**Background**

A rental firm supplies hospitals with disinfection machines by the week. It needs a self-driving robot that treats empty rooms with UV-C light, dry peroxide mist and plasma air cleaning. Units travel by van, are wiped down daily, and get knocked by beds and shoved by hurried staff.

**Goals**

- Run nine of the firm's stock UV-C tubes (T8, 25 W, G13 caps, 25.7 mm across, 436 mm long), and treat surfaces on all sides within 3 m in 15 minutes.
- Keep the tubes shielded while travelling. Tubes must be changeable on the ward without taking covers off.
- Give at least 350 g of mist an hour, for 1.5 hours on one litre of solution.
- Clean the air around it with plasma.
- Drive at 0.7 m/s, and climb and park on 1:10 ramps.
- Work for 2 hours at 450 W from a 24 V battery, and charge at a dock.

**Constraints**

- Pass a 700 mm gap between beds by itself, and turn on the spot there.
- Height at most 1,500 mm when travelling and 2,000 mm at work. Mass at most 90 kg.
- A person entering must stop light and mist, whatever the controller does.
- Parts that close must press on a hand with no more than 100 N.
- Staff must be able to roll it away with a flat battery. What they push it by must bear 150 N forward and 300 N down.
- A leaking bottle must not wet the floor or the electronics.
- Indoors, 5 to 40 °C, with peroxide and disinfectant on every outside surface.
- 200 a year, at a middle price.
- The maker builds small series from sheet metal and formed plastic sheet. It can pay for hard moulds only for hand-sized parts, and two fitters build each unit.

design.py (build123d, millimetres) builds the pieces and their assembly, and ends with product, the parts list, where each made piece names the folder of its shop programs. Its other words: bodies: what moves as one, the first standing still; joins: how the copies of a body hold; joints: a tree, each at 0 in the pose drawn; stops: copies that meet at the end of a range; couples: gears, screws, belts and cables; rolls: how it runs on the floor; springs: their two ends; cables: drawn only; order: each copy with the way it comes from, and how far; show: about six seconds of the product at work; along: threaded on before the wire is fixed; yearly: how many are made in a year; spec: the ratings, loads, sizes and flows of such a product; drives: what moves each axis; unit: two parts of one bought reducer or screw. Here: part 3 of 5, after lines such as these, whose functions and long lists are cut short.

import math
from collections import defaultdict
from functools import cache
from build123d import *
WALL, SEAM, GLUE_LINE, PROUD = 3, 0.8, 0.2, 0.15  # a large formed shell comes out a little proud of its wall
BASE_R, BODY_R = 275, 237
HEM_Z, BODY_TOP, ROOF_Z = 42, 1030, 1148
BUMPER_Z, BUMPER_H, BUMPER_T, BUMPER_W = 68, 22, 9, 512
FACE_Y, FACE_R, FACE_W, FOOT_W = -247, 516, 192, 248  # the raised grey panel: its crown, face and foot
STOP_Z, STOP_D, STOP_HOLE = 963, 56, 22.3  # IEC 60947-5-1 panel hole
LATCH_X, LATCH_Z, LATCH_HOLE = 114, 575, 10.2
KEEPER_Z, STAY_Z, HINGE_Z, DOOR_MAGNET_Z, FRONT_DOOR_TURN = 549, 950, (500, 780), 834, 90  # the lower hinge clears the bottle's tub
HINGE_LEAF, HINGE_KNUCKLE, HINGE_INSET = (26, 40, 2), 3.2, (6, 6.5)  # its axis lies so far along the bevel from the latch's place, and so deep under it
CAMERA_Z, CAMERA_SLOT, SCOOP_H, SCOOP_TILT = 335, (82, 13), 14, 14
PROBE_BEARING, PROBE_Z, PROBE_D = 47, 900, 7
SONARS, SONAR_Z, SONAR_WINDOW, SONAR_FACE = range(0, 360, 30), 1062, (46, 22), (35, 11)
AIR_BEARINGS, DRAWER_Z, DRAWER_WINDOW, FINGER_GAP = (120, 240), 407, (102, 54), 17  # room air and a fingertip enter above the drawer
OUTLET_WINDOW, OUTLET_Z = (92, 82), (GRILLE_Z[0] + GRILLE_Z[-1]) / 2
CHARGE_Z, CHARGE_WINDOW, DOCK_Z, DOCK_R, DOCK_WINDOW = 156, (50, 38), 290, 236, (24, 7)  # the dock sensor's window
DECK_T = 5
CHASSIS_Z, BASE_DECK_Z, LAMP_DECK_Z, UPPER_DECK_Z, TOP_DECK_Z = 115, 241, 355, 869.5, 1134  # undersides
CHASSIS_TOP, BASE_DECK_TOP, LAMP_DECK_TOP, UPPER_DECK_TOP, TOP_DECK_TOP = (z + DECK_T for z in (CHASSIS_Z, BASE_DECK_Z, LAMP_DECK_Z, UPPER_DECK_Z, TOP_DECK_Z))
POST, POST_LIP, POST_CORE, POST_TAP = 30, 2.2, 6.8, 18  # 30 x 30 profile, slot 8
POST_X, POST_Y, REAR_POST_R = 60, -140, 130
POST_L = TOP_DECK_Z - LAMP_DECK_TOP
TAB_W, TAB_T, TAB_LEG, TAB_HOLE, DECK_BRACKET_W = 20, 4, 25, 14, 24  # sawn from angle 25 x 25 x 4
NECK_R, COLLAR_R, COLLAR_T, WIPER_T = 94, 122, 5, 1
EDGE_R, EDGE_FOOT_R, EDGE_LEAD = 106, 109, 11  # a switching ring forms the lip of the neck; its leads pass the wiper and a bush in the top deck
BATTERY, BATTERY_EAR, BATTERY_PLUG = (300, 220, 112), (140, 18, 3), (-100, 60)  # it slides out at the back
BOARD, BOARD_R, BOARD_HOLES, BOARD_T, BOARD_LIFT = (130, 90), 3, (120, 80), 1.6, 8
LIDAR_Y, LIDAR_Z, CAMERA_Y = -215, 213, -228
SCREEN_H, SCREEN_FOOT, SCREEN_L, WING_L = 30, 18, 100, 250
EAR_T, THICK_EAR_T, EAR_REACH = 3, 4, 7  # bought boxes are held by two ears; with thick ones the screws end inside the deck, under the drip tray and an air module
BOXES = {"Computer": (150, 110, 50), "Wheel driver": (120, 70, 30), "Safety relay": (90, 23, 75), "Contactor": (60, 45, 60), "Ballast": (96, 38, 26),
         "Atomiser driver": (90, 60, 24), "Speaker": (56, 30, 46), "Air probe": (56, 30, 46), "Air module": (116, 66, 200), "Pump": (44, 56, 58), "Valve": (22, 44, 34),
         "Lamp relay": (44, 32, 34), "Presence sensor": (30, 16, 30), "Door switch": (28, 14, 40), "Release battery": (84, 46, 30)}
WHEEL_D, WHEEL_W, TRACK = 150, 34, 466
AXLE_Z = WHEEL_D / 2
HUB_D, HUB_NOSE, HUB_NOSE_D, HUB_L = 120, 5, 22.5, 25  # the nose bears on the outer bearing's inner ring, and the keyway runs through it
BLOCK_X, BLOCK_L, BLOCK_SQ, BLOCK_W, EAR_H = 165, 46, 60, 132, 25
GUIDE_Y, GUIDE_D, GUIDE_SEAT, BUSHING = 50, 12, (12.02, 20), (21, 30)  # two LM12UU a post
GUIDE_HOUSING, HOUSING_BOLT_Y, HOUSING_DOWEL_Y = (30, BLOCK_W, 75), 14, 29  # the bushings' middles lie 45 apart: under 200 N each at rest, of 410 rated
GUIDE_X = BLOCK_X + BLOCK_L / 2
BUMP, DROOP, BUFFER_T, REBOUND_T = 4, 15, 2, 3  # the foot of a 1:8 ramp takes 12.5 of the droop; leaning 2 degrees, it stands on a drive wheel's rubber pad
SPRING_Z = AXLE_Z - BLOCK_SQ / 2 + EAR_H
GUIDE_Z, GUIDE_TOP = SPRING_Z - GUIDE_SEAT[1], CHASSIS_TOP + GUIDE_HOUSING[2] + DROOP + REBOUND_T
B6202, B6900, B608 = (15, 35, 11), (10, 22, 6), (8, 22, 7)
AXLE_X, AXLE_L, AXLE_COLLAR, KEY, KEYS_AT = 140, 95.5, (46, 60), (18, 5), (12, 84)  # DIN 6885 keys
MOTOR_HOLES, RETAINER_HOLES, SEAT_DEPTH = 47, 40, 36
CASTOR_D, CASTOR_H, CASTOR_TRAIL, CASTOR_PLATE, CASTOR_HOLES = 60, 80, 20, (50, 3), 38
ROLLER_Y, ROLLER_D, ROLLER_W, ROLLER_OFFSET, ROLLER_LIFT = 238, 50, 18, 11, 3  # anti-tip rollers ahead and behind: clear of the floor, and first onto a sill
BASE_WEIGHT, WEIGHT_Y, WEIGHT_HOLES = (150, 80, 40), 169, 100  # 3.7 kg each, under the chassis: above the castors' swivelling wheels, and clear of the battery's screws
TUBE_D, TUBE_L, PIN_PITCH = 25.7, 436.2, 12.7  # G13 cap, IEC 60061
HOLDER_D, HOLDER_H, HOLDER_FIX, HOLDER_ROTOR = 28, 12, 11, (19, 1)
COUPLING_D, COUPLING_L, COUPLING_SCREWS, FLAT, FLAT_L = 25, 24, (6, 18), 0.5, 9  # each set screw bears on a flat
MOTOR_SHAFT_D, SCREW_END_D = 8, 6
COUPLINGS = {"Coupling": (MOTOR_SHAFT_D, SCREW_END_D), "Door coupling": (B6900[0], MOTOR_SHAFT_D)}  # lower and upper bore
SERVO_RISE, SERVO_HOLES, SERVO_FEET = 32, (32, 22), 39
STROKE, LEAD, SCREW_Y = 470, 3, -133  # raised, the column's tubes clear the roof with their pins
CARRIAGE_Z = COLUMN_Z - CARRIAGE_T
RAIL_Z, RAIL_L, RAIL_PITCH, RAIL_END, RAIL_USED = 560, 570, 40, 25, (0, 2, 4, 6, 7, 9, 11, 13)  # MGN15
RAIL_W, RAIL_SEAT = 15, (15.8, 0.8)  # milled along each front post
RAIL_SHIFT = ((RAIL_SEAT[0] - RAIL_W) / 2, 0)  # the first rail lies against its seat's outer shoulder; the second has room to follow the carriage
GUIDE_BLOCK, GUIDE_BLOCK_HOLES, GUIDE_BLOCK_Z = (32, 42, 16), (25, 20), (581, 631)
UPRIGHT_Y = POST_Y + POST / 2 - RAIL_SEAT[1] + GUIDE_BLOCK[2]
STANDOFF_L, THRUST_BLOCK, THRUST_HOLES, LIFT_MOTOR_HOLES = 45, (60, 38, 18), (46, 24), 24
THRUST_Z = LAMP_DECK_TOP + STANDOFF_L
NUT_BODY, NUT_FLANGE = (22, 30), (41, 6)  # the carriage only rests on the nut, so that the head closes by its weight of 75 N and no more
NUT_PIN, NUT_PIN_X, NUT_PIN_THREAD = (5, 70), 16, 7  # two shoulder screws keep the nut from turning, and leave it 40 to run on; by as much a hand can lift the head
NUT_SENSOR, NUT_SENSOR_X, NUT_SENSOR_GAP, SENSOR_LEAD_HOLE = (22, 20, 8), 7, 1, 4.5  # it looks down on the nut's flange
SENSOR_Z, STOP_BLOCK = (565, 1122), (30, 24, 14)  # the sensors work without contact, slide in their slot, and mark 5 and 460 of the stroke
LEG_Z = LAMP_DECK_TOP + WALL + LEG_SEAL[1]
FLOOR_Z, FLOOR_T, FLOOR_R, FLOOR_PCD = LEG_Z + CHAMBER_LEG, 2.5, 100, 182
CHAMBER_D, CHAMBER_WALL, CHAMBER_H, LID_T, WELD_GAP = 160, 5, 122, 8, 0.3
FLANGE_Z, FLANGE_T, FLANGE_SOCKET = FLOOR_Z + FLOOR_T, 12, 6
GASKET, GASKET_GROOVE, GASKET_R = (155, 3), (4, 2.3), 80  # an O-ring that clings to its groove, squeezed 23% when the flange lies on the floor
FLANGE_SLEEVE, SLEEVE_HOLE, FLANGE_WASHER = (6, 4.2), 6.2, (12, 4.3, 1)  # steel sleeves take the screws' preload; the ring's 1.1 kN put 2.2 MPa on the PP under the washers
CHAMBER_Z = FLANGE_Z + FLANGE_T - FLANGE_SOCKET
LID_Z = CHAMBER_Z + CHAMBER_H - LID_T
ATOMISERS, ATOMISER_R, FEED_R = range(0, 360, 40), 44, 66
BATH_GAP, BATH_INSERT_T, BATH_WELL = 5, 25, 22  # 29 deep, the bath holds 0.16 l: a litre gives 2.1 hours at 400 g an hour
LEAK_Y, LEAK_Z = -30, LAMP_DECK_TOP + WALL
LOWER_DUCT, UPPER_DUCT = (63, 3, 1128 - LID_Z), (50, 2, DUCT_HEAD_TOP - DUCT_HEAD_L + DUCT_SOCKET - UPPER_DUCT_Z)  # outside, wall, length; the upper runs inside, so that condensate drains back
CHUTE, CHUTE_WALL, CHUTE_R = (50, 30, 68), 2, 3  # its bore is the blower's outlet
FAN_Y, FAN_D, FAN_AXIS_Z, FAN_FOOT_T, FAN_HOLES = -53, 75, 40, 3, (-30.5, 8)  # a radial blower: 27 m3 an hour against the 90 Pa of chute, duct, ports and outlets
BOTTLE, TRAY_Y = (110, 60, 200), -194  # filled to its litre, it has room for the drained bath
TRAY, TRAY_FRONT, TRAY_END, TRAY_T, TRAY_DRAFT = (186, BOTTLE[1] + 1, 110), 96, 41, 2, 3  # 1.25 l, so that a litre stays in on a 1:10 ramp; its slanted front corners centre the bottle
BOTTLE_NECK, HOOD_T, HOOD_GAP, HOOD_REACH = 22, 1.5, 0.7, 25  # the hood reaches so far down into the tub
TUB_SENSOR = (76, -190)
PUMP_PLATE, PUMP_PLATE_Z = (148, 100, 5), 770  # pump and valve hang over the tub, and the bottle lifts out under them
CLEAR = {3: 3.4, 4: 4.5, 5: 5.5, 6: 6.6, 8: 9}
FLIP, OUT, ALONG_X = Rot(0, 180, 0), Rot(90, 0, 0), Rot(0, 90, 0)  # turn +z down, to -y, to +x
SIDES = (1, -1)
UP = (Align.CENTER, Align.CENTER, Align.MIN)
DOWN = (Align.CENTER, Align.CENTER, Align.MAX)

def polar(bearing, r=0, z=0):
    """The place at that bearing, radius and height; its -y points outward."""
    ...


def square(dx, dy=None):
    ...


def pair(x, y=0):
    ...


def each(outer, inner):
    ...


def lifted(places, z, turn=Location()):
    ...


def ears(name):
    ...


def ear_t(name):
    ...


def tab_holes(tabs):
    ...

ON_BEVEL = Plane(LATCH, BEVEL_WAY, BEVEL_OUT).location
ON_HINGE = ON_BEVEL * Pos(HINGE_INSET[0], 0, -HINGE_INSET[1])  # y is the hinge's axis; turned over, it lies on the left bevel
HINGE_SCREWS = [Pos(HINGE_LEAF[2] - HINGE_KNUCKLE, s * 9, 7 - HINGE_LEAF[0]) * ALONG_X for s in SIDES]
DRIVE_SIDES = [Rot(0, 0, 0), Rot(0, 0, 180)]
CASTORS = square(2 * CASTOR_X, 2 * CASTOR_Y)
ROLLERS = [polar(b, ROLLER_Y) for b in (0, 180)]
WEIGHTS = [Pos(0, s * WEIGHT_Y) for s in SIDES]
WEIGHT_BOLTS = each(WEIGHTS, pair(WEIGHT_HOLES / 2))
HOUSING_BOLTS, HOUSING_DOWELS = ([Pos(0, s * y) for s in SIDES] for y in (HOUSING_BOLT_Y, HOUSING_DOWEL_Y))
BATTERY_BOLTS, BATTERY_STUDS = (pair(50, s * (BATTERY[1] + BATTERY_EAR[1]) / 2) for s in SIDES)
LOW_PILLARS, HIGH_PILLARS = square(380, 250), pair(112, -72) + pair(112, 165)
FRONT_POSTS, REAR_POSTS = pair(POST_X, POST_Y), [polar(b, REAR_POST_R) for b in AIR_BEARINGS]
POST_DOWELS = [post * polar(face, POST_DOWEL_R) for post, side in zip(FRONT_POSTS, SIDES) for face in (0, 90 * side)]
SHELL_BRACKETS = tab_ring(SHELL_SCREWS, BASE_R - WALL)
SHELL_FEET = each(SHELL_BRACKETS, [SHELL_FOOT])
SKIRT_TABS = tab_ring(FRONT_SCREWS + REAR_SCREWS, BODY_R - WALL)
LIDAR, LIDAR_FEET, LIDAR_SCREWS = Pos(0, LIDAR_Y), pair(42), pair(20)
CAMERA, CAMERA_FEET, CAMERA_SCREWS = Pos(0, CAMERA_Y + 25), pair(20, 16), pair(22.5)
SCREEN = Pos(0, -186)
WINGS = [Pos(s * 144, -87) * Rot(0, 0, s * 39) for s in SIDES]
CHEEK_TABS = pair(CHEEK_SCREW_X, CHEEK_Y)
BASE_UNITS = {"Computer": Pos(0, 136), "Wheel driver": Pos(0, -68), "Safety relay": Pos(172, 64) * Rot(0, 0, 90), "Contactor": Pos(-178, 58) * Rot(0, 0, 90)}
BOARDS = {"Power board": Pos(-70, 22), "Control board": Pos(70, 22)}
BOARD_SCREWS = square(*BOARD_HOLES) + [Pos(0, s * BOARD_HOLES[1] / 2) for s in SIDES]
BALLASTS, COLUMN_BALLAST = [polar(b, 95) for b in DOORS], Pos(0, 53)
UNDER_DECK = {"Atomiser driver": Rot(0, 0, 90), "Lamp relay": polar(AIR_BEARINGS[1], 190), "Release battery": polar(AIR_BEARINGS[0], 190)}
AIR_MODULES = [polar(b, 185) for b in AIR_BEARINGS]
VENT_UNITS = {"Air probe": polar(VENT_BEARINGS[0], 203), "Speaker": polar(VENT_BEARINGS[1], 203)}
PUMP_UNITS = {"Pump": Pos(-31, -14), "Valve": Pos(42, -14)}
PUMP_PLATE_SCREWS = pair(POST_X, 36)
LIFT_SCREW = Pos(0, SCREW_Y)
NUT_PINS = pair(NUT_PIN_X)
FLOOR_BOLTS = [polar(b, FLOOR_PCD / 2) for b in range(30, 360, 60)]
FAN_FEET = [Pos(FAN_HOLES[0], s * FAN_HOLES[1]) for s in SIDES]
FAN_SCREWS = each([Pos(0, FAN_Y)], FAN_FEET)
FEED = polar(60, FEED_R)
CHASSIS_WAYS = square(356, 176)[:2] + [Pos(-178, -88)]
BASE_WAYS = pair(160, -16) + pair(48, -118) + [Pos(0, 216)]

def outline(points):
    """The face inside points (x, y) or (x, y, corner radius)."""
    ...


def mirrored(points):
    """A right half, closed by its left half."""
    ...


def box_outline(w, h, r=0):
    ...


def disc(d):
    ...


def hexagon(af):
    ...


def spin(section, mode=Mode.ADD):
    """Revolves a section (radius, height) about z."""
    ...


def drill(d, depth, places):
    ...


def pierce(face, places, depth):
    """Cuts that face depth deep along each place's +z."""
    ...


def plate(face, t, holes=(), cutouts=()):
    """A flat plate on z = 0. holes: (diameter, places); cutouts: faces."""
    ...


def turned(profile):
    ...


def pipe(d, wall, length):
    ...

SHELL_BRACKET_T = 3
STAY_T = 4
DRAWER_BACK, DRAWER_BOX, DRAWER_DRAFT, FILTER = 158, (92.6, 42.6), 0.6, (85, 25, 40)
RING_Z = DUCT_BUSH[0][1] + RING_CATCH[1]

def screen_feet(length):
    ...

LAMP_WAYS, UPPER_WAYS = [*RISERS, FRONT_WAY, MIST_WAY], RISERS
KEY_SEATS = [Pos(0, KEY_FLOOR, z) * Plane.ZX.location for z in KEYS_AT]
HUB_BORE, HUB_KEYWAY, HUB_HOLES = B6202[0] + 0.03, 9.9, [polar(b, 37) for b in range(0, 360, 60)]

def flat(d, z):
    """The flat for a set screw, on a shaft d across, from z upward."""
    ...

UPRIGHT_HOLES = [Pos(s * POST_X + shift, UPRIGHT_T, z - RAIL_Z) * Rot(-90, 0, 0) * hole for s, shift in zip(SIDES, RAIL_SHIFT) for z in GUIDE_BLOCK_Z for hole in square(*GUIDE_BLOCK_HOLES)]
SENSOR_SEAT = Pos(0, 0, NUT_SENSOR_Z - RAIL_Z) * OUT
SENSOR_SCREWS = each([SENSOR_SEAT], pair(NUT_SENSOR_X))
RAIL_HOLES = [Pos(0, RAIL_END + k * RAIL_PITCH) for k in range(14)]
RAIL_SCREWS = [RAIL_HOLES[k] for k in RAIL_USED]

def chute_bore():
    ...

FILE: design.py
def make_wheel_motor_output():
    with BuildPart() as part:
        spin(outline([(0, -28), (12, -28), (12, -20), (17, -20), (17, -12), (12, -12), (12, 2), (HUB_BORE / 2, 2), (HUB_BORE / 2, -26), (0, -26)]))
        pierce(outline(mirrored([(KEY[1] / 2, 0), (KEY[1] / 2, HUB_KEYWAY)])), [Pos(0, 0, -26)], 30)
    return part.part


def make_castor_plate():
    side, t = CASTOR_PLATE
    with BuildPart() as part:
        add(Pos(0, 0, -t) * plate(box_outline(side, side, 5), t, [(6.3, square(CASTOR_HOLES))]))
        spin(outline([(0, -t), (15, -t), (15, -7), (5, -7), (5, -15), (0, -15)]))
    return part.part


CASTOR_DROP = CASTOR_H - CASTOR_D / 2


def make_castor_fork():
    leg = outline([(-13, -17), (13, -17), (CASTOR_TRAIL + 25, -CASTOR_DROP + 14, 14), (CASTOR_TRAIL + 10, -CASTOR_DROP - 18, 10), (-6, -CASTOR_DROP - 13, 10)])
    with BuildPart() as part:
        spin(outline([(5.05, -7.05), (16, -7.05, 2), (15, -19, 2), (0, -19), (0, -15.5), (5.05, -15.5)]))
        extrude(Plane.YZ * leg, 6, both=True)
        drill(8.1, 20, [Pos(10, CASTOR_TRAIL, -CASTOR_DROP) * ALONG_X])
    return part.part


def make_castor_wheel():
    half = [(4, 6.1), (10, 6.1), (10, 7), (CASTOR_D / 2, 7, 3), (CASTOR_D / 2, 26, 5), (22, 26), (20, 23), (0, 25)]
    return turned([*half, *[(p[0], -p[1], *p[2:]) for p in half[::-1]]])


ROLLER_DROP = CASTOR_H - ROLLER_LIFT - ROLLER_D / 2
ROLLER_AXLE = Pos(0, -ROLLER_OFFSET, -ROLLER_DROP) * ALONG_X


def make_roller_fork():
    side, t = CASTOR_PLATE
    leg = outline([(-12, -t), (-ROLLER_OFFSET - 10, -ROLLER_DROP - 9, 8), (10 - ROLLER_OFFSET, -ROLLER_DROP - 9, 8), (12, -t)])
    with BuildPart() as part:
        add(Pos(0, 0, -t) * plate(box_outline(side, side, 5), t, [(6.3, square(CASTOR_HOLES))]))
        extrude(Plane.YZ * leg, ROLLER_W / 2 + 3, both=True)
        with Locations((0, 0, -t)):
            Box(ROLLER_W + 1, side, CASTOR_H, align=DOWN, mode=Mode.SUBTRACT)
        drill(6.1, side, [ROLLER_AXLE * Pos(0, 0, side / 2)])
    return part.part


def make_roller_wheel():
    w = ROLLER_W / 2
    half = [(ROLLER_D / 2, w, 4), (7, w), (7, w + 0.4), (3, w + 0.4), (3, w + 3), (0, w + 3)]
    return turned([*half, *[(p[0], -p[1], *p[2:]) for p in half[::-1]]])


BATTERY_NUT_H = 8


def make_battery():
    """Its front ear slides under two studs; two screws draw its rear ear down."""
    width, reach, t = BATTERY_EAR
    with BuildPart() as part:
        extrude(box_outline(*BATTERY[:2], 8), BATTERY[2])
        extrude(box_outline(width, BATTERY[1] + 2 * reach, 5), t)
        pierce(Pos(0, -6) * box_outline(7.4, 20, 3.7), BATTERY_STUDS, t)
        with Locations(*BATTERY_BOLTS):
            Cylinder(6, BATTERY_NUT_H, align=UP)
        drill(5, BATTERY_NUT_H, lifted(BATTERY_BOLTS, BATTERY_NUT_H))
        with Locations(*lifted(pair(BATTERY_PLUG[0], BATTERY[1] / 2 + 9), BATTERY_PLUG[1])):
            Box(24, 18, 24)
    return part.part


@cache
def boxed(name):
    """A bought box with two ears on z = 0."""
    length, width, height = BOXES[name]
    with BuildPart() as part:
        extrude(box_outline(length, width, 3), height)
        add(plate(box_outline(length + 4 * EAR_REACH, 14, 3), ear_t(name), [(CLEAR[4], ears(name))]))
        if name == "Computer":
            pierce(box_outline(5, width), [Pos(x, width / 2 - 12, height - 7) for x in range(-63, 64, 9)], 7)
        if name in VENT_UNITS:
            drill(34, 3, [Pos(0, -width / 2, height / 2) * OUT])
        if name == "Pump":
            drill(30, 3, [Pos(0, 0, height)])
        if name == "Air module":
            rise, back = DRAWER_Z - LAMP_DECK_TOP, AIR_MODULES[0].position.length - DRAWER_BACK
            pierce(box_outline(DRAWER_BOX[0] + 1.6, DRAWER_BOX[1] + 1.4), [Pos(0, back, rise) * OUT], width)
            pierce(box_outline(76, 22, 6), [Pos(0, 11, rise)], OUTLET_Z - DRAWER_Z + 30)
            pierce(box_outline(*OUTLET_WINDOW, 6), [Pos(0, 10, OUTLET_Z - LAMP_DECK_TOP) * OUT], width)
    return part.part


def make_filter():
    return plate(box_outline(*FILTER[:2]), FILTER[2])


def make_lidar():
    with BuildPart() as part:
        extrude(box_outline(50, 50, 4), 34)
        spin(outline([(0, 34), (24.5, 34), (23, 70, 4), (0, 70)]))
        drill(3, 6, lifted(LIDAR_SCREWS, 0, FLIP))
    return part.part


def make_depth_camera():
    with BuildPart() as part:
        extrude(OUT * box_outline(90, 25, 10), 25)
        drill(9, 0.6, [Pos(x, -25) * OUT for x in (-30, -8, 12, 30)])
        drill(3, 6, lifted(CAMERA_SCREWS, 0, Rot(-90, 0, 0)))
    return part.part


def make_sonar():
    with BuildPart() as part:
        extrude(box_outline(*SONAR_FACE, 2), 9)
        extrude(box_outline(44, 20, 2), -8)
        drill(9, 1, lifted(pair(10), 9))
    return part.part


def make_humidity_probe():
    return turned([(0, -14), (5, -14), (5, 0), (PROBE_D / 2 - 0.05, 0), (PROBE_D / 2 - 0.05, WALL), (0, WALL)])


def make_microphone():
    return turned([(0, -6), (2.95, -6), (2.95, 0), (0, 0)])


def make_bumper():
    with BuildPart() as part:
        spin(outline([(BASE_R, -BUMPER_H / 2), (BASE_R + BUMPER_T, -BUMPER_H / 2, 5), (BASE_R + BUMPER_T, BUMPER_H / 2, 5), (BASE_R, BUMPER_H / 2)]))
        extrude(OUT * box_outline(BUMPER_W, BUMPER_H + 2, BUMPER_H / 2), 300, mode=Mode.INTERSECT)
    return part.part


def make_stop_button():
    return turned([(0, -16), (11, -16), (11, 0), (19, 0), (19, 5), (14, 6), (14, 12), (STOP_D / 2, 12), (STOP_D / 2, 21, 4), (14, 25, 30), (0, 25)])


def make_stop_contacts():
    with BuildPart() as part:
        Cylinder(15, 14, align=DOWN)
        extrude(Pos(0, 0, -14) * box_outline(30, 40, 2), -32)
        drill(22, 14, [Pos()])
    return part.part


def panel_switch():
    return turned([(0, -24), (9.5, -24), (9.5, 0), (11, 0), (10, 2), (7.5, 2), (7.5, 1.5), (0, 1.5)])


def make_dock_sensor():
    with BuildPart() as part:
        extrude(box_outline(DOCK_WINDOW[0] - 0.2, DOCK_WINDOW[1] - 0.2, DOCK_WINDOW[1] / 2 - 0.1), 7)
        extrude(box_outline(34, 14, 2), -9)
    return part.part


def make_neck_edge():
    top = ROOF_Z - TOP_DECK_TOP - WIPER_T
    return turned([(NECK_R, 0), (EDGE_FOOT_R, 0), (EDGE_FOOT_R, COLLAR_T), (EDGE_R - 0.3, COLLAR_T), (EDGE_R - 0.3, top), (NECK_R, top, 2)])


def make_hinge_leaf():
    """The fixed leaf, with the outer knuckles and the pin, which lies along y."""
    reach, height, t = HINGE_LEAF
    with BuildPart() as part:
        with Locations((-HINGE_KNUCKLE, 0, 0)):
            Box(t, height, reach, align=(Align.MIN, Align.CENTER, Align.MAX))
        Cylinder(HINGE_KNUCKLE, height, rotation=(90, 0, 0))
        Cylinder(HINGE_KNUCKLE + 0.2, height / 2, rotation=(90, 0, 0), mode=Mode.SUBTRACT)
        Cylinder(1.5, height, rotation=(90, 0, 0))
        drill(CLEAR[4], t, HINGE_SCREWS)
    return part.part


def make_hinge_flap():
    """The leaf on the door; its heel stops on the fixed leaf."""
    (reach, height, t), face = HINGE_LEAF, HINGE_INSET[1] - WALL
    with BuildPart() as part:
        with Locations((-4, 0, face)):
            Box(reach - 4, height, t, align=(Align.MAX, Align.CENTER, Align.MAX))
        extrude(Plane.XZ * outline([(-4, face), (-4, face - t), (0, face - t), (0, t - HINGE_KNUCKLE), (7, t - HINGE_KNUCKLE), (7, face)]), height / 4 - 0.1, both=True)
        Cylinder(HINGE_KNUCKLE, height / 2 - 0.2, rotation=(90, 0, 0))
        Cylinder(1.55, height, rotation=(90, 0, 0), mode=Mode.SUBTRACT)
    return part.part


LATCH_GRIP, CAM_T, CAM_SQUARE, CAM_REACH = PROUD + WALL + STAY_T, 2, 4.4, 24


def make_door_latch():
    return turned([(3.05, 0.1 - LATCH_GRIP), (5, 0.1 - LATCH_GRIP), (5, 0), (7, 0), (6.5, 1.5), (3.05, 1.5)])


def make_latch_knob():
    with BuildPart() as part:
        spin(outline([(0, -LATCH_GRIP), (3, -LATCH_GRIP), (3, 1.55), (5, 1.55), (5, 3), (0, 3)]))
        extrude(Pos(0, 0, 3) * box_outline(3.5, 10, 1.5), 8)
        extrude(Pos(0, 0, -LATCH_GRIP) * box_outline(CAM_SQUARE, CAM_SQUARE, 1), -CAM_T)
        drill(3, 8, [Pos(0, 0, -LATCH_GRIP - CAM_T) * FLIP])
    return part.part


def make_latch_cam():
    return plate(outline(mirrored([(5, 5, 4), (5, -CAM_REACH, 4)])), CAM_T, cutouts=[box_outline(CAM_SQUARE + 0.05, CAM_SQUARE + 0.05, 1)])


def make_light_ring():
    return pipe(372, 8, 14)


def make_tube():
    half = TUBE_L / 2
    with BuildPart() as part:
        spin(outline([(0, -half), (TUBE_D / 2, -half, 1.5), (TUBE_D / 2, half, 1.5), (0, half)]))
        with Locations(*pair(PIN_PITCH / 2)):
            Cylinder(1.25, TUBE_L + 14)
    return part.part


def make_lamp_holder():
    """The pins slide in along y, and lock after a quarter turn. The rotor stands proud, and gives way to a longer tube."""
    top = HOLDER_H + HOLDER_ROTOR[1]
    with BuildPart() as part:
        Cylinder(HOLDER_D / 2, HOLDER_H, align=UP)
        Cylinder(HOLDER_ROTOR[0] / 2, top, align=UP)
        spin(outline([(PIN_PITCH / 2 - 1.25, 4.5), (PIN_PITCH / 2 + 1.25, 4.5), (PIN_PITCH / 2 + 1.25, top), (PIN_PITCH / 2 - 1.25, top)]), Mode.SUBTRACT)
        pierce(box_outline(2.8, HOLDER_D + 2), [Pos(0, 0, 4.5)], top)
        drill(3, 10, [Pos(HOLDER_FIX, 0) * FLIP])
        with Locations((-HOLDER_FIX, 0)):
            Cylinder(1.55, 2.5, align=DOWN)
    return part.part


def make_servo():
    with BuildPart() as part:
        extrude(box_outline(46, 32, 4), 40)
        Cylinder(6, 2, align=DOWN)
        drill(8.1, 12, [Pos(0, 0, -2) * FLIP])
        drill(3, 6, lifted(square(*SERVO_HOLES), 0, FLIP))
    return part.part


def motor_shaft(reach):
    with BuildPart() as part:
        spin(outline([(0, -reach), (3.6, -reach), (4, 0.4 - reach), (4, 9.9), (0, 9.9)]))
        flat(MOTOR_SHAFT_D, -reach)
    return part.part


def make_lift_motor():
    with BuildPart() as part:
        spin(outline([(0, -2), (11, -2), (11, 0), (21, 0), (21, 36), (20, 36), (20, 86), (17, 86), (17, 100, 2), (0, 100)]))
        drill(8.1, 12, [Pos(0, 0, -2) * FLIP])
        drill(3, 7, lifted(square(LIFT_MOTOR_HOLES), 0, FLIP))
    return part.part


SCREW_FOOT, SCREW_SHOULDER = LAMP_DECK_TOP + 17, THRUST_Z + THRUST_BLOCK[2]
LOCK_NUT_Z = SCREW_SHOULDER - 2 * B608[2] - 5

def make_lead_screw():
    """Both journals lie within the thread's core of 8.5; a pressed-on ring gives the square shoulder."""
    end, journal = SCREW_END_D / 2, B608[0] / 2
    with BuildPart() as part:
        spin(outline([(0, SCREW_FOOT), (end, SCREW_FOOT), (end, LOCK_NUT_Z - 4), (journal, LOCK_NUT_Z - 4), (journal, SCREW_SHOULDER), (6.2, SCREW_SHOULDER), (6.2, SCREW_SHOULDER + 6),
                      (6, SCREW_SHOULDER + 6), (6, TOP_DECK_Z - 2), (3.97, TOP_DECK_Z - 2), (3.97, TOP_DECK_TOP + 1), (3.5, TOP_DECK_TOP + 1.5), (0, TOP_DECK_TOP + 1.5)]))
        flat(SCREW_END_D, SCREW_FOOT)
    return part.part


def make_lead_nut():
    (body, length), (flange, t) = NUT_BODY, NUT_FLANGE
    with BuildPart() as part:
        spin(outline([(6.05, 0), (body / 2, 0), (body / 2, t - length), (flange / 2, t - length), (flange / 2, -length), (6.05, -length)]))
        drill(NUT_PIN[0] + 0.3, t, lifted(NUT_PINS, t - length))
    return part.part


def make_nut_pin():
    r, length = NUT_PIN[0] / 2, NUT_PIN[1]
    with BuildPart() as part:
        spin(outline([(0, -NUT_PIN_THREAD), (2, -NUT_PIN_THREAD), (2, 0), (r, 0), (r, length), (4.5, length), (4.5, length + 4), (0, length + 4)]))
        pierce(hexagon(2.5), [Pos(0, 0, length + 4) * FLIP], 2.5)
    return part.part


def make_nut_sensor():
    return plate(box_outline(*NUT_SENSOR[:2], 1), NUT_SENSOR[2], [(CLEAR[3], pair(NUT_SENSOR_X))])


def make_top_bush():
    return turned([(4, -DECK_T), (5.02, -DECK_T), (5.02, 0), (7.5, 0), (7.5, 1), (4, 1)])


def rail_section(grow=0):
    half = RAIL_W / 2 + grow
    return outline(mirrored([(half, -grow), (half, 5.5 + grow), (half - 1.2, 7), (half, 8.5 - grow), (half, 10 + grow)]))


def make_rail():
    with BuildPart() as part:
        extrude(Plane.XZ * rail_section(), -RAIL_L)
        drill(3.5, 10, lifted(RAIL_HOLES, 10))
        drill(6, 4.5, lifted(RAIL_HOLES, 10))
    return part.part


def make_guide_block():
    with BuildPart() as part:
        extrude(Pos(0, 0, 4) * box_outline(*GUIDE_BLOCK[:2], 1), GUIDE_BLOCK[2] - 4)
        extrude(Plane.XZ * rail_section(0.03), GUIDE_BLOCK[1], both=True, mode=Mode.SUBTRACT)
        drill(3, 5.5, lifted(square(*GUIDE_BLOCK_HOLES), GUIDE_BLOCK[2]))
    return part.part


def make_limit_switch():
    with BuildPart() as part:
        extrude(box_outline(24, 16, 2), 14)
        extrude(Pos(18, 0, 3) * box_outline(18, 12, 1), 11)
        drill(CLEAR[5], 14, [Pos(0, 0, 14)])
    return part.part


def make_atomiser():
    return turned([(0, -10), (10.5, -10), (11.8, -FLOOR_T), (11.3, -FLOOR_T), (11.3, 0), (13.5, 0), (13.5, 4), (10, 4), (10, 2), (0, 2)])


def make_level_sensor():
    return turned([(0, -10), (4, -10), (4, 0), (8, 0), (8, 4), (3, 4), (3, 20), (9, 20, 2), (9, 38, 2), (3, 38), (3, 45), (0, 45)])


LEAK_SENSOR = (20, 8)


def make_leak_sensor():
    return plate(disc(LEAK_SENSOR[0]), LEAK_SENSOR[1])


def make_feed_nipple():
    return turned([(1.5, -16), (2.2, -16), (2.6, -10), (4, -10), (4, 0), (6, 0), (6, 1.5), (1.5, 1.5)])


def make_fan():
    """A scroll that draws in at its front, and blows down through its foot."""
    width, depth = CHUTE[:2]
    axis = Pos((FAN_D - width) / 2, 0, FAN_AXIS_Z) * OUT
    with BuildPart() as part:
        add(plate(Pos(-4.5, 0) * box_outline(width + 13, depth + 2, 3), FAN_FOOT_T, [(3.3, FAN_FEET)]))
        extrude(box_outline(width, depth), FAN_AXIS_Z)
        extrude(axis * disc(FAN_D), depth / 2, both=True)
        pierce(chute_bore(), [Pos()], FAN_AXIS_Z)
        drill(48, depth - CHUTE_WALL, [axis * Pos(0, 0, depth / 2)])
        with Locations(axis * Pos(0, 0, CHUTE_WALL - depth / 2)):
            Cylinder(13, 18, align=UP)
    return part.part


def make_bottle():
    with BuildPart() as part:
        extrude(box_outline(*BOTTLE[:2], 10), BOTTLE[2])
        fillet(part.edges().group_by(Axis.Z)[-1], 8)
        fillet(part.edges().group_by(Axis.Z)[0], 6)
        extrude(Pos(0, 0, BOTTLE[2]) * disc(42), BOTTLE_NECK)
        with BuildPart(mode=Mode.SUBTRACT) as room:
            extrude(Pos(0, 0, 1.5) * box_outline(BOTTLE[0] - 3, BOTTLE[1] - 3, 8.5), BOTTLE[2] - 3)
            fillet(room.edges().group_by(Axis.Z)[0], 4.5)
            fillet(room.edges().group_by(Axis.Z)[-1], 6.5)
        drill(6.2, 30, [Pos(0, 0, BOTTLE[2] + BOTTLE_NECK)])
    return part.part


# ---------------------------------------------------------------- copies, in the order of assembly
PLACES, BODIES, JOINS, JOINTS, STOPS, SPRINGS, DRIVES = defaultdict(list), defaultdict(list, frame=[]), [], [], [], [], []
SCREW_KINDS = {"Button screw": "ISO7380", "Cap screw": "ISO4762", "Sunk screw": "ISO10642", "Set screw": "ISO4026"}
ABOVE, BELOW, AHEAD, BEHIND = (0, 0, 1), (0, 0, -1), (0, -1, 0), (0, 1, 0)
WHEELS = []


def xyz(vector):
    return [round(v, 4) for v in Vector(vector)]


def spot(at, *point):
    return xyz((at * Pos(*point)).position)


def way(at, direction=ABOVE):
    return xyz((at * Pos(direction)).position - at.position)


def place(piece, places, body="frame"):
    """Adds copies of a piece to a body, and gives their names."""
    names = []
    for at in places if isinstance(places, list) else [places]:
        PLACES[piece].append(at)
        names.append(f"{piece}-{len(PLACES[piece])}")
    BODIES[body] += names
    return names


def put(names, direction=ABOVE, travel=40, **words):
    return [{"put": names, "from": list(direction), "travel": travel, **words}]


def fit(piece, places, body="frame", direction=ABOVE, travel=40, to=None, by="glue"):
    """Steps that bring each copy in along a direction of its own; to: what it is joined to."""
    batches = defaultdict(list)
    for at in places if isinstance(places, list) else [places]:
        name = place(piece, at, body)[0]
        batches[tuple(way(at, direction))].append(name)
        if to:
            JOINS.append([name, to, by])
    return [step for along, names in batches.items() for step in put(names, along, travel)]


def screws(piece, places, body="frame", more=4, past=None):
    """Each screw comes along its own axis; past: the move that brings it there from outside."""
    steps = fit(piece, places, body, travel=int(piece.rpartition("x")[2]) + more)
    return [{"put": s["put"], "path": [xyz(Vector(s["from"]) * s["travel"]), list(past)]} for s in steps] if past else steps


def last(piece):
    return f"{piece}-{len(PLACES[piece])}"


def group(name, steps, direction=ABOVE, travel=100):
    return [{"group": name, "steps": steps}, *put(["@" + name], direction, travel)]


def hinge(name, on, at, axis, **words):
    JOINTS.append({"name": name, "type": "hinge", "on": on, "moves": name, "at": at, "axis": list(axis), **words})


def box_on(name, at, body="frame", screw="Button screw M4x8"):
    return fit(name, at, body) + screws(screw, lifted(each([at], ears(name)), ear_t(name)), body)


def bearing(size, at, outer_body, inner_body, housing, shaft):
    inner, outer = place(f"Bearing {size} inner", at, inner_body), place(f"Bearing {size} outer", at, outer_body)
    JOINS.extend([[outer[0], housing, "press"], [inner[0], shaft, "press"]])  # an upper door pivot is a push fit that floats 1 mm
    return inner + outer


def dowels(places, plate_name):
    return fit("Dowel", places, to=plate_name, by="press")


def drive_unit(side, name):
    """A gearmotor and its wheel on a block whose two posts slide in a housing on the chassis. All its screws are set with thread locker."""
    unit, wheel = f"{name} suspension", f"{name} wheel"
    at = side * Plane((BLOCK_X, 0, AXLE_Z), (0, 1, 0), (1, 0, 0)).location
    axle_at, hub_at = at * Pos(0, 0, AXLE_X - BLOCK_X), at * Pos(0, 0, BLOCK_L)
    out, back = way(at), way(at, BELOW)
    guides, seat = [side * Pos(GUIDE_X, s * GUIDE_Y) for s in SIDES], side * Pos(GUIDE_X, 0, CHASSIS_TOP)
    block, axle, hub = place("Drive block", at, unit)[0], place("Axle", axle_at, wheel)[0], place("Wheel hub", hub_at * Rot(0, 0, 90), wheel)[0]
    posts = place("Guide post", lifted(guides, GUIDE_Z), unit)
    steps = put([block]) + put(posts) + screws("Button screw M6x16", lifted(guides, AXLE_Z - BLOCK_SQ / 2, FLIP), unit)
    steps += fit("Bump pad", side * Pos(GUIDE_X, 0, AXLE_Z + BLOCK_SQ / 2), unit, to=block)
    spindle = put([axle]) + put(bearing(6202, axle_at * Pos(0, 0, AXLE_COLLAR[0] - B6202[2]), unit, wheel, block, axle), back, 60)
    spindle += put(bearing(6202, axle_at * Pos(0, 0, AXLE_COLLAR[1]), unit, wheel, block, axle), out, 60) + fit("Key", each([axle_at], KEY_SEATS), wheel, to=axle, by="press")
    steps += group(f"{name} spindle", spindle, out, 90)
    steps += fit("Wheel retainer", hub_at, unit) + screws("Button screw M4x10", lifted(each([hub_at], square(RETAINER_HOLES)), 2), unit)
    motor = place("Wheel motor", at, unit) + place("Wheel motor output", at, wheel)
    steps += put(motor, back) + screws("Cap screw M5x16", lifted(each([at], square(MOTOR_HOLES)), -8, FLIP), unit)
    steps += group(f"{name} rim", put([hub]) + fit("Tyre", hub_at * Pos(0, 0, HUB_NOSE), wheel, direction=BELOW, travel=50, to=hub), out, 50)
    steps += fit("End washer", hub_at * Pos(0, 0, HUB_L), wheel) + screws("Cap screw M5x12", [hub_at * Pos(0, 0, HUB_L + 2)], wheel)
    for guide in guides:
        steps += fit("Suspension spring", guide * Pos(0, 0, SPRING_Z), travel=150)
        SPRINGS.append({"copy": last("Suspension spring"), "from": ["frame", spot(guide, 0, 0, CHASSIS_Z)], "to": [unit, spot(guide, 0, 0, SPRING_Z)]})
    housing = fit("Guide housing", seat) + fit("Ball bushing", lifted(guides, CHASSIS_TOP), direction=BELOW, to=last("Guide housing"))
    housing += fit("Bushing spacer", lifted(guides, CHASSIS_TOP + BUSHING[1]), travel=50)
    housing += fit("Ball bushing", lifted(guides, CHASSIS_TOP + GUIDE_HOUSING[2] - BUSHING[1]), to=last("Guide housing"))
    hang = dowels(lifted(each([seat], HOUSING_DOWELS), -DECK_T), "Chassis plate-1") + group(f"{name} housing", housing)
    hang += screws("Cap screw M6x80", lifted(each([seat], HOUSING_BOLTS), GUIDE_HOUSING[2])) + group(f"{name} drive", steps, BELOW, 220)
    for guide, post in zip(guides, posts):
        hang += fit("Rebound ring", guide * Pos(0, 0, GUIDE_TOP - REBOUND_T), unit, to=post, by="press")
    hang += fit("End washer", lifted(guides, GUIDE_TOP), unit) + screws("Button screw M6x12", lifted(guides, GUIDE_TOP + 2), unit)
    JOINTS.append({"name": unit, "type": "slide", "on": "frame", "moves": unit, "at": spot(guides[0], 0, 0, CHASSIS_TOP + GUIDE_HOUSING[2] / 2), "axis": list(ABOVE), "range": [-DROOP, BUMP]})
    STOPS.extend([{"joint": unit, "at": BUMP, "between": [last("Bump pad"), "Chassis plate-1"]}, {"joint": unit, "at": -DROOP, "between": [last("Rebound ring"), last("Guide housing")]}])
    hinge(wheel, unit, spot(side, TRACK / 2, 0, AXLE_Z), (1, 0, 0))
    DRIVES.append({"joint": wheel, "by": motor, "rated": 6, "peak": 12, "speed": 535, "brake": True})
    WHEELS.append([wheel, last("Tyre")])
    return hang


def on_riser(at, parts):
    """Bolts a castor or a roller under the chassis; the heads lie flush, so that the battery slides over them. Two screws locate it, and the two over a castor's wheels follow their nuts."""
    bolts, under = each([at], square(CASTOR_HOLES)), CASTOR_H - CASTOR_PLATE[1]
    ahead, behind = bolts[1::2], bolts[::2]
    steps = screws("Sunk screw M6x55", lifted(ahead, CHASSIS_TOP)) + fit("Castor riser", at * Pos(0, 0, CASTOR_H), direction=BELOW, travel=60) + put(parts, BELOW)
    steps += fit("Nylon nut M6", lifted(ahead, under, FLIP), travel=14) + fit("Nylon nut M6", lifted(behind, under, FLIP), travel=9)
    return steps + screws("Sunk screw M6x55", lifted(behind, CHASSIS_TOP))


def castor(at, name):
    top, swivel, wheel = at * Pos(0, 0, CASTOR_H), f"{name} swivel", f"{name} castor"
    axle = top * Pos(0, CASTOR_TRAIL, -CASTOR_DROP) * ALONG_X
    parts = place("Castor plate", top) + place("Castor fork", top, swivel) + place("Castor wheel", axle, wheel)
    hinge(swivel, "frame", spot(top, 0, 0, -10), ABOVE)
    hinge(wheel, swivel, spot(axle, 0, 0, 0), (1, 0, 0))
    WHEELS.append([wheel, parts[2]])
    return on_riser(at, parts)


def roller(at, name):
    top = at * Pos(0, 0, CASTOR_H)
    hinge(name, "frame", spot(top * ROLLER_AXLE, 0, 0, 0), (1, 0, 0))
    return on_riser(at, place("Roller fork", top) + place("Roller wheel", top * ROLLER_AXLE, name))


def running_gear():
    steps = fit("Chassis plate", Pos(0, 0, CHASSIS_Z)) + fit("Grommet", lifted(CHASSIS_WAYS, CHASSIS_Z))
    steps += fit("Low pillar", lifted(LOW_PILLARS, CHASSIS_TOP)) + screws("Button screw M6x16", lifted(LOW_PILLARS, CHASSIS_Z, FLIP))
    for at, name in zip(CASTORS, ("rear left", "front left", "rear right", "front right")):
        steps += castor(at, name)
    steps += roller(ROLLERS[0], "front roller") + roller(ROLLERS[1], "rear roller")
    steps += fit("Base weight", lifted(WEIGHTS, CHASSIS_Z - BASE_WEIGHT[2]), direction=BELOW) + screws("Sunk screw M6x55", lifted(WEIGHT_BOLTS, CHASSIS_TOP))
    steps += fit("Nylon nut M6", lifted(WEIGHT_BOLTS, CHASSIS_Z - BASE_WEIGHT[2], FLIP), travel=14)
    steps += drive_unit(DRIVE_SIDES[0], "left") + drive_unit(DRIVE_SIDES[1], "right") + fit("Battery stud", lifted(BATTERY_STUDS, CHASSIS_TOP))
    return steps + fit("Shell bracket", lifted(SHELL_BRACKETS, CHASSIS_TOP)) + screws("Button screw M4x8", lifted(SHELL_FEET, CHASSIS_TOP + SHELL_BRACKET_T))


def electronics_deck():
    steps = fit("Base deck", Pos(0, 0, BASE_DECK_Z)) + fit("Grommet", lifted(BASE_WAYS, BASE_DECK_Z))
    steps += fit("High pillar", lifted(HIGH_PILLARS, BASE_DECK_TOP)) + screws("Button screw M6x16", lifted(HIGH_PILLARS, BASE_DECK_Z, FLIP))
    scanner = fit("Lidar cradle", LIDAR * Pos(0, 0, BASE_DECK_Z) * FLIP) + fit("Lidar", LIDAR * Pos(0, 0, LIDAR_Z)) + screws("Button screw M3x6", lifted(each([LIDAR], LIDAR_SCREWS), LIDAR_Z - 2, FLIP))
    steps += group("scanner", scanner, BELOW) + screws("Button screw M4x6", lifted(each([LIDAR], LIDAR_FEET), BASE_DECK_Z - 2, FLIP))
    steps += fit("Lidar screen", SCREEN * Pos(0, 0, BASE_DECK_TOP)) + fit("Slot wing", lifted(WINGS, BASE_DECK_TOP))
    steps += screws("Button screw M4x6", lifted(each([SCREEN], screen_feet(SCREEN_L)) + each(WINGS, screen_feet(WING_L)), BASE_DECK_TOP + 1.5))
    steps += fit("Cover tab", lifted(CHEEK_TABS, BASE_DECK_TOP)) + screws("Button screw M4x8", lifted(tab_holes(CHEEK_TABS), BASE_DECK_TOP + TAB_T))
    cheeks = lifted(CHEEK_TABS, BASE_DECK_TOP + TAB_HOLE, OUT)
    steps += put(place("Slot cheek", [cheeks[0], cheeks[1] * Pos(0, 0, WALL) * FLIP]), AHEAD, 20) + screws("Button screw M4x8", lifted(cheeks, WALL))
    for name, at in BOARDS.items():
        corners = each([at], BOARD_SCREWS)
        steps += fit("Board standoff", lifted(corners, BASE_DECK_TOP)) + fit(name, at * Pos(0, 0, BASE_DECK_TOP + BOARD_LIFT))
        steps += screws("Button screw M3x6", lifted(corners, BASE_DECK_TOP + BOARD_LIFT + BOARD_T))
    for name, at in BASE_UNITS.items():
        steps += box_on(name, at * Pos(0, 0, BASE_DECK_TOP))
    return group("electronics", steps, travel=130) + screws("Button screw M6x16", lifted(LOW_PILLARS, BASE_DECK_TOP))


def on_post(post, face, z):
    """A place on a post's face (a bearing), with +z out of it and +y up."""
    return post * polar(face, POST / 2, z) * OUT


def slot_nuts(faces):
    return [step for at in faces for step in put(place("Slot nut", at * Pos(0, 0, -POST_LIP - 4)), ABOVE, TOP_DECK_Z - LAMP_DECK_TOP)]


def on_rail(k, z):
    """A place in the seat of a front post, under the middle of its rail."""
    return Pos(RAIL_SHIFT[k], -RAIL_SEAT[1]) * on_post(FRONT_POSTS[k], 180, z)


def rail_screws(k, holes, carriage):
    """The carriage is slid up off the lowest hole."""
    steps = [screws("Cap screw M3x12", [on_rail(k, RAIL_Z) * hole * Pos(0, 0, 5.5)])[0] for hole in holes]
    return [{**steps[0], "aside": {name: [0, 0, 2 * RAIL_PITCH] for name in carriage}}, *steps[1:]] if carriage else steps


def lift_post(k):
    """A front post with its rail, stop and the nuts in its slots. The first rail is screwed down against its shoulder; the second hangs on its top screw."""
    post, side = FRONT_POSTS[k], SIDES[k]
    rail, stop = on_rail(k, RAIL_Z), on_post(post, 180, RAIL_Z - STOP_BLOCK[1] / 2)
    steps = fit("Rail post", post * Pos(0, 0, LAMP_DECK_TOP))
    steps += slot_nuts([stop, on_post(post, 0, PUMP_PLATE_Z + PUMP_PLATE_SCREWS[0].position.Y), on_post(post, 0, UPPER_DECK_TOP + TAB_HOLE)])
    steps += slot_nuts([on_post(post, 90 * side, z) for z in ((KEEPER_Z, STAY_Z) if side > 0 else (*HINGE_Z, STAY_Z))])
    steps += put(place("Nut strip", rail * Pos(0, 0, RAIL_SEAT[1] - POST_LIP - 4)), ABOVE, RAIL_L + 20)
    blocks = place("Guide block", [on_rail(k, z) for z in GUIDE_BLOCK_Z], "lift")
    steps += put(place("Rail", rail) + blocks, BEHIND) + (rail_screws(k, RAIL_SCREWS[-1:], []) if k else rail_screws(k, RAIL_SCREWS, blocks))
    steps += fit("Stop block", stop) + screws("Button screw M5x20", [stop * Pos(0, 0, STOP_BLOCK[2])])
    if side > 0:
        switches = [on_post(post, -90, z) * Rot(0, 0, 180) for z in SENSOR_Z]
        steps += slot_nuts(switches) + fit("Limit switch", switches) + screws("Button screw M5x20", lifted(switches, 14))
        STOPS.append({"joint": "lift", "at": 0, "between": [blocks[0], last("Stop block")]})
    return group(f"lift post {side}", steps)


def carriage():
    """The upright ties the four blocks, and is run along the first rail: it draws the second parallel, whose screws are tightened beside it one by one."""
    at, body = Pos(0, UPRIGHT_Y, RAIL_Z), "lift"
    upright = fit("Carriage upright", at, body) + fit("Nut sensor", at * SENSOR_SEAT, body) + screws("Cap screw M3x16", lifted(each([at], SENSOR_SCREWS), NUT_SENSOR[2]), body)
    steps = group("upright", upright, travel=RAIL_L + 20) + screws("Cap screw M3x16", each([at], UPRIGHT_HOLES), body)
    return steps + rail_screws(1, RAIL_SCREWS[:-1], [name for name in BODIES[body] if name != "Lead nut-1"])


def coupling(name, at, body):
    """The coupling, and its two set screws, which are set with thread locker."""
    heads = [at * polar(0, bore / 2 - FLAT + 6, z) * OUT for bore, z in zip(COUPLINGS[name], COUPLING_SCREWS)]
    return fit(name, at, body), screws("Set screw M4x6", heads, body, 8)


def lift_drive():
    """Gearmotor, coupling and lead screw, which stands in a pair of bearings."""
    body, under_deck = "lift screw", LIFT_SCREW * Pos(0, 0, LAMP_DECK_Z) * FLIP
    motor = place("Lift motor", under_deck) + place("Lift motor shaft", under_deck, body)
    steps = put(motor, BELOW) + screws("Button screw M3x10", lifted(each([LIFT_SCREW], square(LIFT_MOTOR_HOLES)), LAMP_DECK_TOP))
    sleeve, tighten = coupling("Coupling", LIFT_SCREW * Pos(0, 0, LAMP_DECK_TOP + 4.5), body)
    legs = each([LIFT_SCREW], square(*THRUST_HOLES))
    steps += sleeve + fit("Standoff", lifted(legs, LAMP_DECK_TOP)) + fit("Thrust block", LIFT_SCREW * Pos(0, 0, THRUST_Z))
    spindle = put(place("Lead screw", LIFT_SCREW, body) + place("Lead nut", LIFT_SCREW * Pos(0, 0, CARRIAGE_Z), "lift"))
    spindle += fit("Thrust cover", LIFT_SCREW * Pos(0, 0, SCREW_SHOULDER), direction=BELOW, travel=60)
    for k in (1, 2):
        spindle += put(bearing(608, LIFT_SCREW * Pos(0, 0, SCREW_SHOULDER - k * B608[2]), "frame", body, "Thrust block-1", "Lead screw-1"), BELOW, 60)
    spindle += fit("Lock nut", LIFT_SCREW * Pos(0, 0, LOCK_NUT_Z), body, BELOW)
    steps += group("lift spindle", spindle, travel=60) + screws("Cap screw M4x30", lifted(legs, SCREW_SHOULDER + 2)) + tighten
    JOINTS.append({"name": "lift", "type": "slide", "on": "frame", "moves": "lift", "at": [POST_X, POST_Y + POST / 2 + 7, sum(GUIDE_BLOCK_Z) / 2], "axis": list(ABOVE), "range": [0, STROKE]})
    hinge(body, "frame", spot(LIFT_SCREW, 0, 0, SCREW_SHOULDER - B608[2]), ABOVE)
    DRIVES.append({"joint": "lift", "by": motor, "rated": 300, "peak": 550, "speed": 30, "brake": False})  # upward; it closes by the head's weight alone
    return steps


def lamp_deck():
    steps = fit("Lamp deck", Pos(0, 0, LAMP_DECK_Z)) + fit("Grommet", lifted(LAMP_WAYS, LAMP_DECK_Z)) + dowels(lifted(POST_DOWELS, LAMP_DECK_Z), "Lamp deck-1") + lift_drive()
    steps += lift_post(0) + lift_post(1) + screws("Button screw M8x20", lifted(FRONT_POSTS, LAMP_DECK_Z, FLIP))
    steps += fit("Post", lifted(REAR_POSTS, LAMP_DECK_TOP)) + screws("Button screw M8x20", lifted(REAR_POSTS, LAMP_DECK_Z, FLIP))
    steps += slot_nuts([on_post(post, 0, UPPER_DECK_TOP + TAB_HOLE) for post in REAR_POSTS])
    for at in BALLASTS:
        steps += box_on("Ballast", at * Pos(0, 0, LAMP_DECK_Z) * FLIP)
    for name, at in UNDER_DECK.items():
        steps += box_on(name, at * Pos(0, 0, LAMP_DECK_Z) * FLIP)
    eye = CAMERA * Pos(0, 0, CAMERA_Z)
    camera = fit("Camera bracket", CAMERA * Pos(0, 0, LAMP_DECK_Z)) + fit("Depth camera", eye, direction=AHEAD) + screws("Button screw M3x6", [eye * p * Pos(0, 2) * Rot(-90, 0, 0) for p in CAMERA_SCREWS])
    steps += group("camera", camera, BELOW) + screws("Button screw M4x6", lifted(each([CAMERA], CAMERA_FEET), LAMP_DECK_Z - 2, FLIP))
    steps += fit("Cover tab", lifted(SKIRT_TABS, LAMP_DECK_Z, FLIP)) + screws("Button screw M4x8", lifted(tab_holes(SKIRT_TABS), LAMP_DECK_Z - TAB_T, FLIP))
    return group("mast", steps, travel=130) + screws("Button screw M6x16", lifted(HIGH_PILLARS, LAMP_DECK_TOP))


def mist_and_air():
    """With the head up, six screws free the chamber, which slides up its duct; the atomisers then pull out of the floor."""
    steps = fit("Drip tray", Pos(), travel=POST_L) + fit("Leg seal", lifted(FLOOR_BOLTS, LEAK_Z)) + fit("Chamber standoff", lifted(FLOOR_BOLTS, LEG_Z))
    steps += fit("Leak sensor", Pos(0, LEAK_Y, LEAK_Z), to="Drip tray-1")
    wet, lid = FLANGE_Z, LID_Z + LID_T
    floor = fit("Atomiser floor", Pos(0, 0, FLOOR_Z)) + fit("Atomiser", [polar(b, ATOMISER_R, wet) for b in ATOMISERS])
    floor += fit("Level sensor", Pos(0, 0, wet)) + fit("Feed nipple", FEED * Pos(0, 0, wet)) + fit("Nut M8", lifted([Pos(), FEED], FLOOR_Z, FLIP))
    steps += group("atomisers", floor, travel=POST_L)
    chamber = fit("Chamber lid", Pos(0, 0, LID_Z)) + fit("Air chute", Pos(0, FAN_Y, lid - CHUTE[2]), direction=BELOW, to="Chamber lid-1", by="weld")  # hot-gas welds in PP
    chamber += fit("Lower duct", Pos(0, 0, LID_Z), to="Chamber lid-1", by="weld") + fit("Chamber wall", Pos(0, 0, CHAMBER_Z), direction=BELOW, travel=140, to="Chamber lid-1", by="weld")
    chamber += fit("Bath insert", Pos(0, 0, wet + BATH_GAP), direction=BELOW, to="Chamber wall-1", by="weld")
    chamber += fit("Chamber flange", Pos(0, 0, FLANGE_Z), direction=BELOW, to="Chamber wall-1", by="weld") + fit("Fan", Pos(0, FAN_Y, lid)) + fit("Fan screw", lifted(FAN_SCREWS, lid + FAN_FOOT_T))
    gland = Pos(0, 0, LID_Z + LOWER_DUCT[2]) * FLIP
    chamber += fit("Duct bush", gland, direction=BELOW, to="Lower duct-1", by="weld") + fit("Duct ring", gland * Pos(0, 0, RING_Z), direction=BELOW, to="Duct bush-1", by="snap")
    chamber += fit("Chamber gasket", Pos(0, 0, wet + GASKET_GROOVE[1] / 2), direction=BELOW, to="Chamber flange-1", by="press")
    steps += group("chamber", chamber, travel=POST_L) + fit("Flange sleeve", lifted(FLOOR_BOLTS, wet)) + fit("Flange washer", lifted(FLOOR_BOLTS, wet + FLANGE_T))
    steps += screws("Cap screw M4x25", lifted(FLOOR_BOLTS, wet + FLANGE_T + FLANGE_WASHER[2]))
    for at, b in zip(AIR_MODULES, AIR_BEARINGS):
        steps += box_on("Air module", at * Pos(0, 0, LAMP_DECK_TOP))
        steps += fit("Air duct", polar(b), direction=AHEAD, to=last("Air module"))
        steps += fit("Duct seal", polar(b), direction=AHEAD, to=last("Air duct"))
    steps += fit("Bottle tray", Pos(0, TRAY_Y, LAMP_DECK_TOP), to="Lamp deck-1") + fit("Leak sensor", Pos(*TUB_SENSOR, LAMP_DECK_TOP + TRAY_T), travel=TRAY[2], to="Bottle tray-1")
    board = Pos(0, POST_Y - POST / 2, PUMP_PLATE_Z) * OUT
    steps += fit("Pump plate", board) + screws("Button screw M5x12", lifted(each([board], PUMP_PLATE_SCREWS), PUMP_PLATE[2]))
    for name, at in PUMP_UNITS.items():
        steps += box_on(name, board * at * Pos(0, 0, PUMP_PLATE[2]))
    return steps + panel_stay(0, KEEPER_Z) + door_hinges()


def bottle():
    """It lifts over the tub's rim with its hood, and comes out at the front."""
    steps = fit("Bottle", Pos(0, TRAY_Y, LAMP_DECK_TOP + TRAY_T), to="Bottle tray-1", by="rests")
    steps += fit("Bottle hood", Pos(0, TRAY_Y, LAMP_DECK_TOP + TRAY[2] - HOOD_REACH), travel=150, to="Bottle-1", by="rests")
    return [{"group": "bottle", "steps": steps}, {"put": ["@bottle"], "path": [[0, 0, TRAY[2] + 2], [0, -120, 0]]}]


def stay_screw(k, z):
    return screws("Button screw M5x10", [on_post(FRONT_POSTS[k], 90 * SIDES[k], z) * Pos(0, 0, STAY_T)])


def panel_stay(k, z):
    return fit("Panel stay", Pos(0, 0, z) * (FLIP if k else Location()), direction=AHEAD, travel=80) + stay_screw(k, z)


def door_hinges():
    steps = []
    for z in HINGE_Z:
        left = Pos(0, 0, z) * FLIP
        at = left * ON_HINGE
        unit = fit("Hinge stay", left) + put(place("Hinge leaf", at) + place("Hinge flap", at, "front door"), way(at)) + screws("Button screw M4x6", each([at], HINGE_SCREWS))
        steps += group(f"hinge at {z}", unit, AHEAD, 80) + stay_screw(1, z)
        JOINS.append([last("Hinge flap"), "Front door-1", "glue"])
    return steps


def front_door():
    """A quarter turn of its knob takes the cam from behind the stay, and the door swings open to the bottle."""
    door, knob, at = "front door", "door latch", Pos(0, 0, LATCH_Z) * ON_BEVEL * Pos(0, 0, PROUD)
    cam = at * Pos(0, 0, -LATCH_GRIP - CAM_T)
    steps = fit("Front door", Pos(), door) + put(place("Door latch", at, door) + place("Latch knob", at, knob), way(at)) + fit("Latch nut", at * Pos(0, 0, -PROUD - WALL) * FLIP, door)
    steps += fit("Latch cam", cam, knob, BELOW, 15) + screws("Button screw M3x6", [cam * FLIP], knob)
    steps += fit("Door magnet", Pos(0, FACE_Y + WALL + 0.05, DOOR_MAGNET_Z) * Rot(-90, 0, 0), door, to="Front door-1")
    hinge(door, "frame", spot(Pos(0, 0, HINGE_Z[0]) * FLIP * ON_HINGE, 0, 0, 0), BELOW, range=[0, FRONT_DOOR_TURN], after={knob: 90}, holds_by=["Latch cam-1", "Panel stay-1"])
    hinge(knob, door, spot(at, 0, 0, 0), way(at, BELOW), range=[0, 90], holds_by=["Latch knob-1", "Door latch-1"])
    STOPS.extend([{"joint": door, "at": 0, "between": ["Front door-1", "Panel stay-1"]}, {"joint": door, "at": FRONT_DOOR_TURN, "between": ["Hinge flap-1", "Hinge leaf-1"]}])
    return [{"group": door, "steps": steps}, {"put": ["@" + door], "path": [[0, 0, 12], [0, -100, 0]]}]


def lamp_holders(holders, body, plate_t, screw):
    return fit("Lamp holder", holders, body) + screws(screw, lifted(each(holders, [Pos(HOLDER_FIX, 0)]), -plate_t, FLIP), body)


def lamp(at, body, direction):
    """A tube between the last two holders at its place: it slides in, and turns a quarter."""
    return put(place("Tube", at, body), way(at, direction), 60, turn={"at": spot(at, 0, 0, 0), "axis": list(ABOVE), "angle": 90})
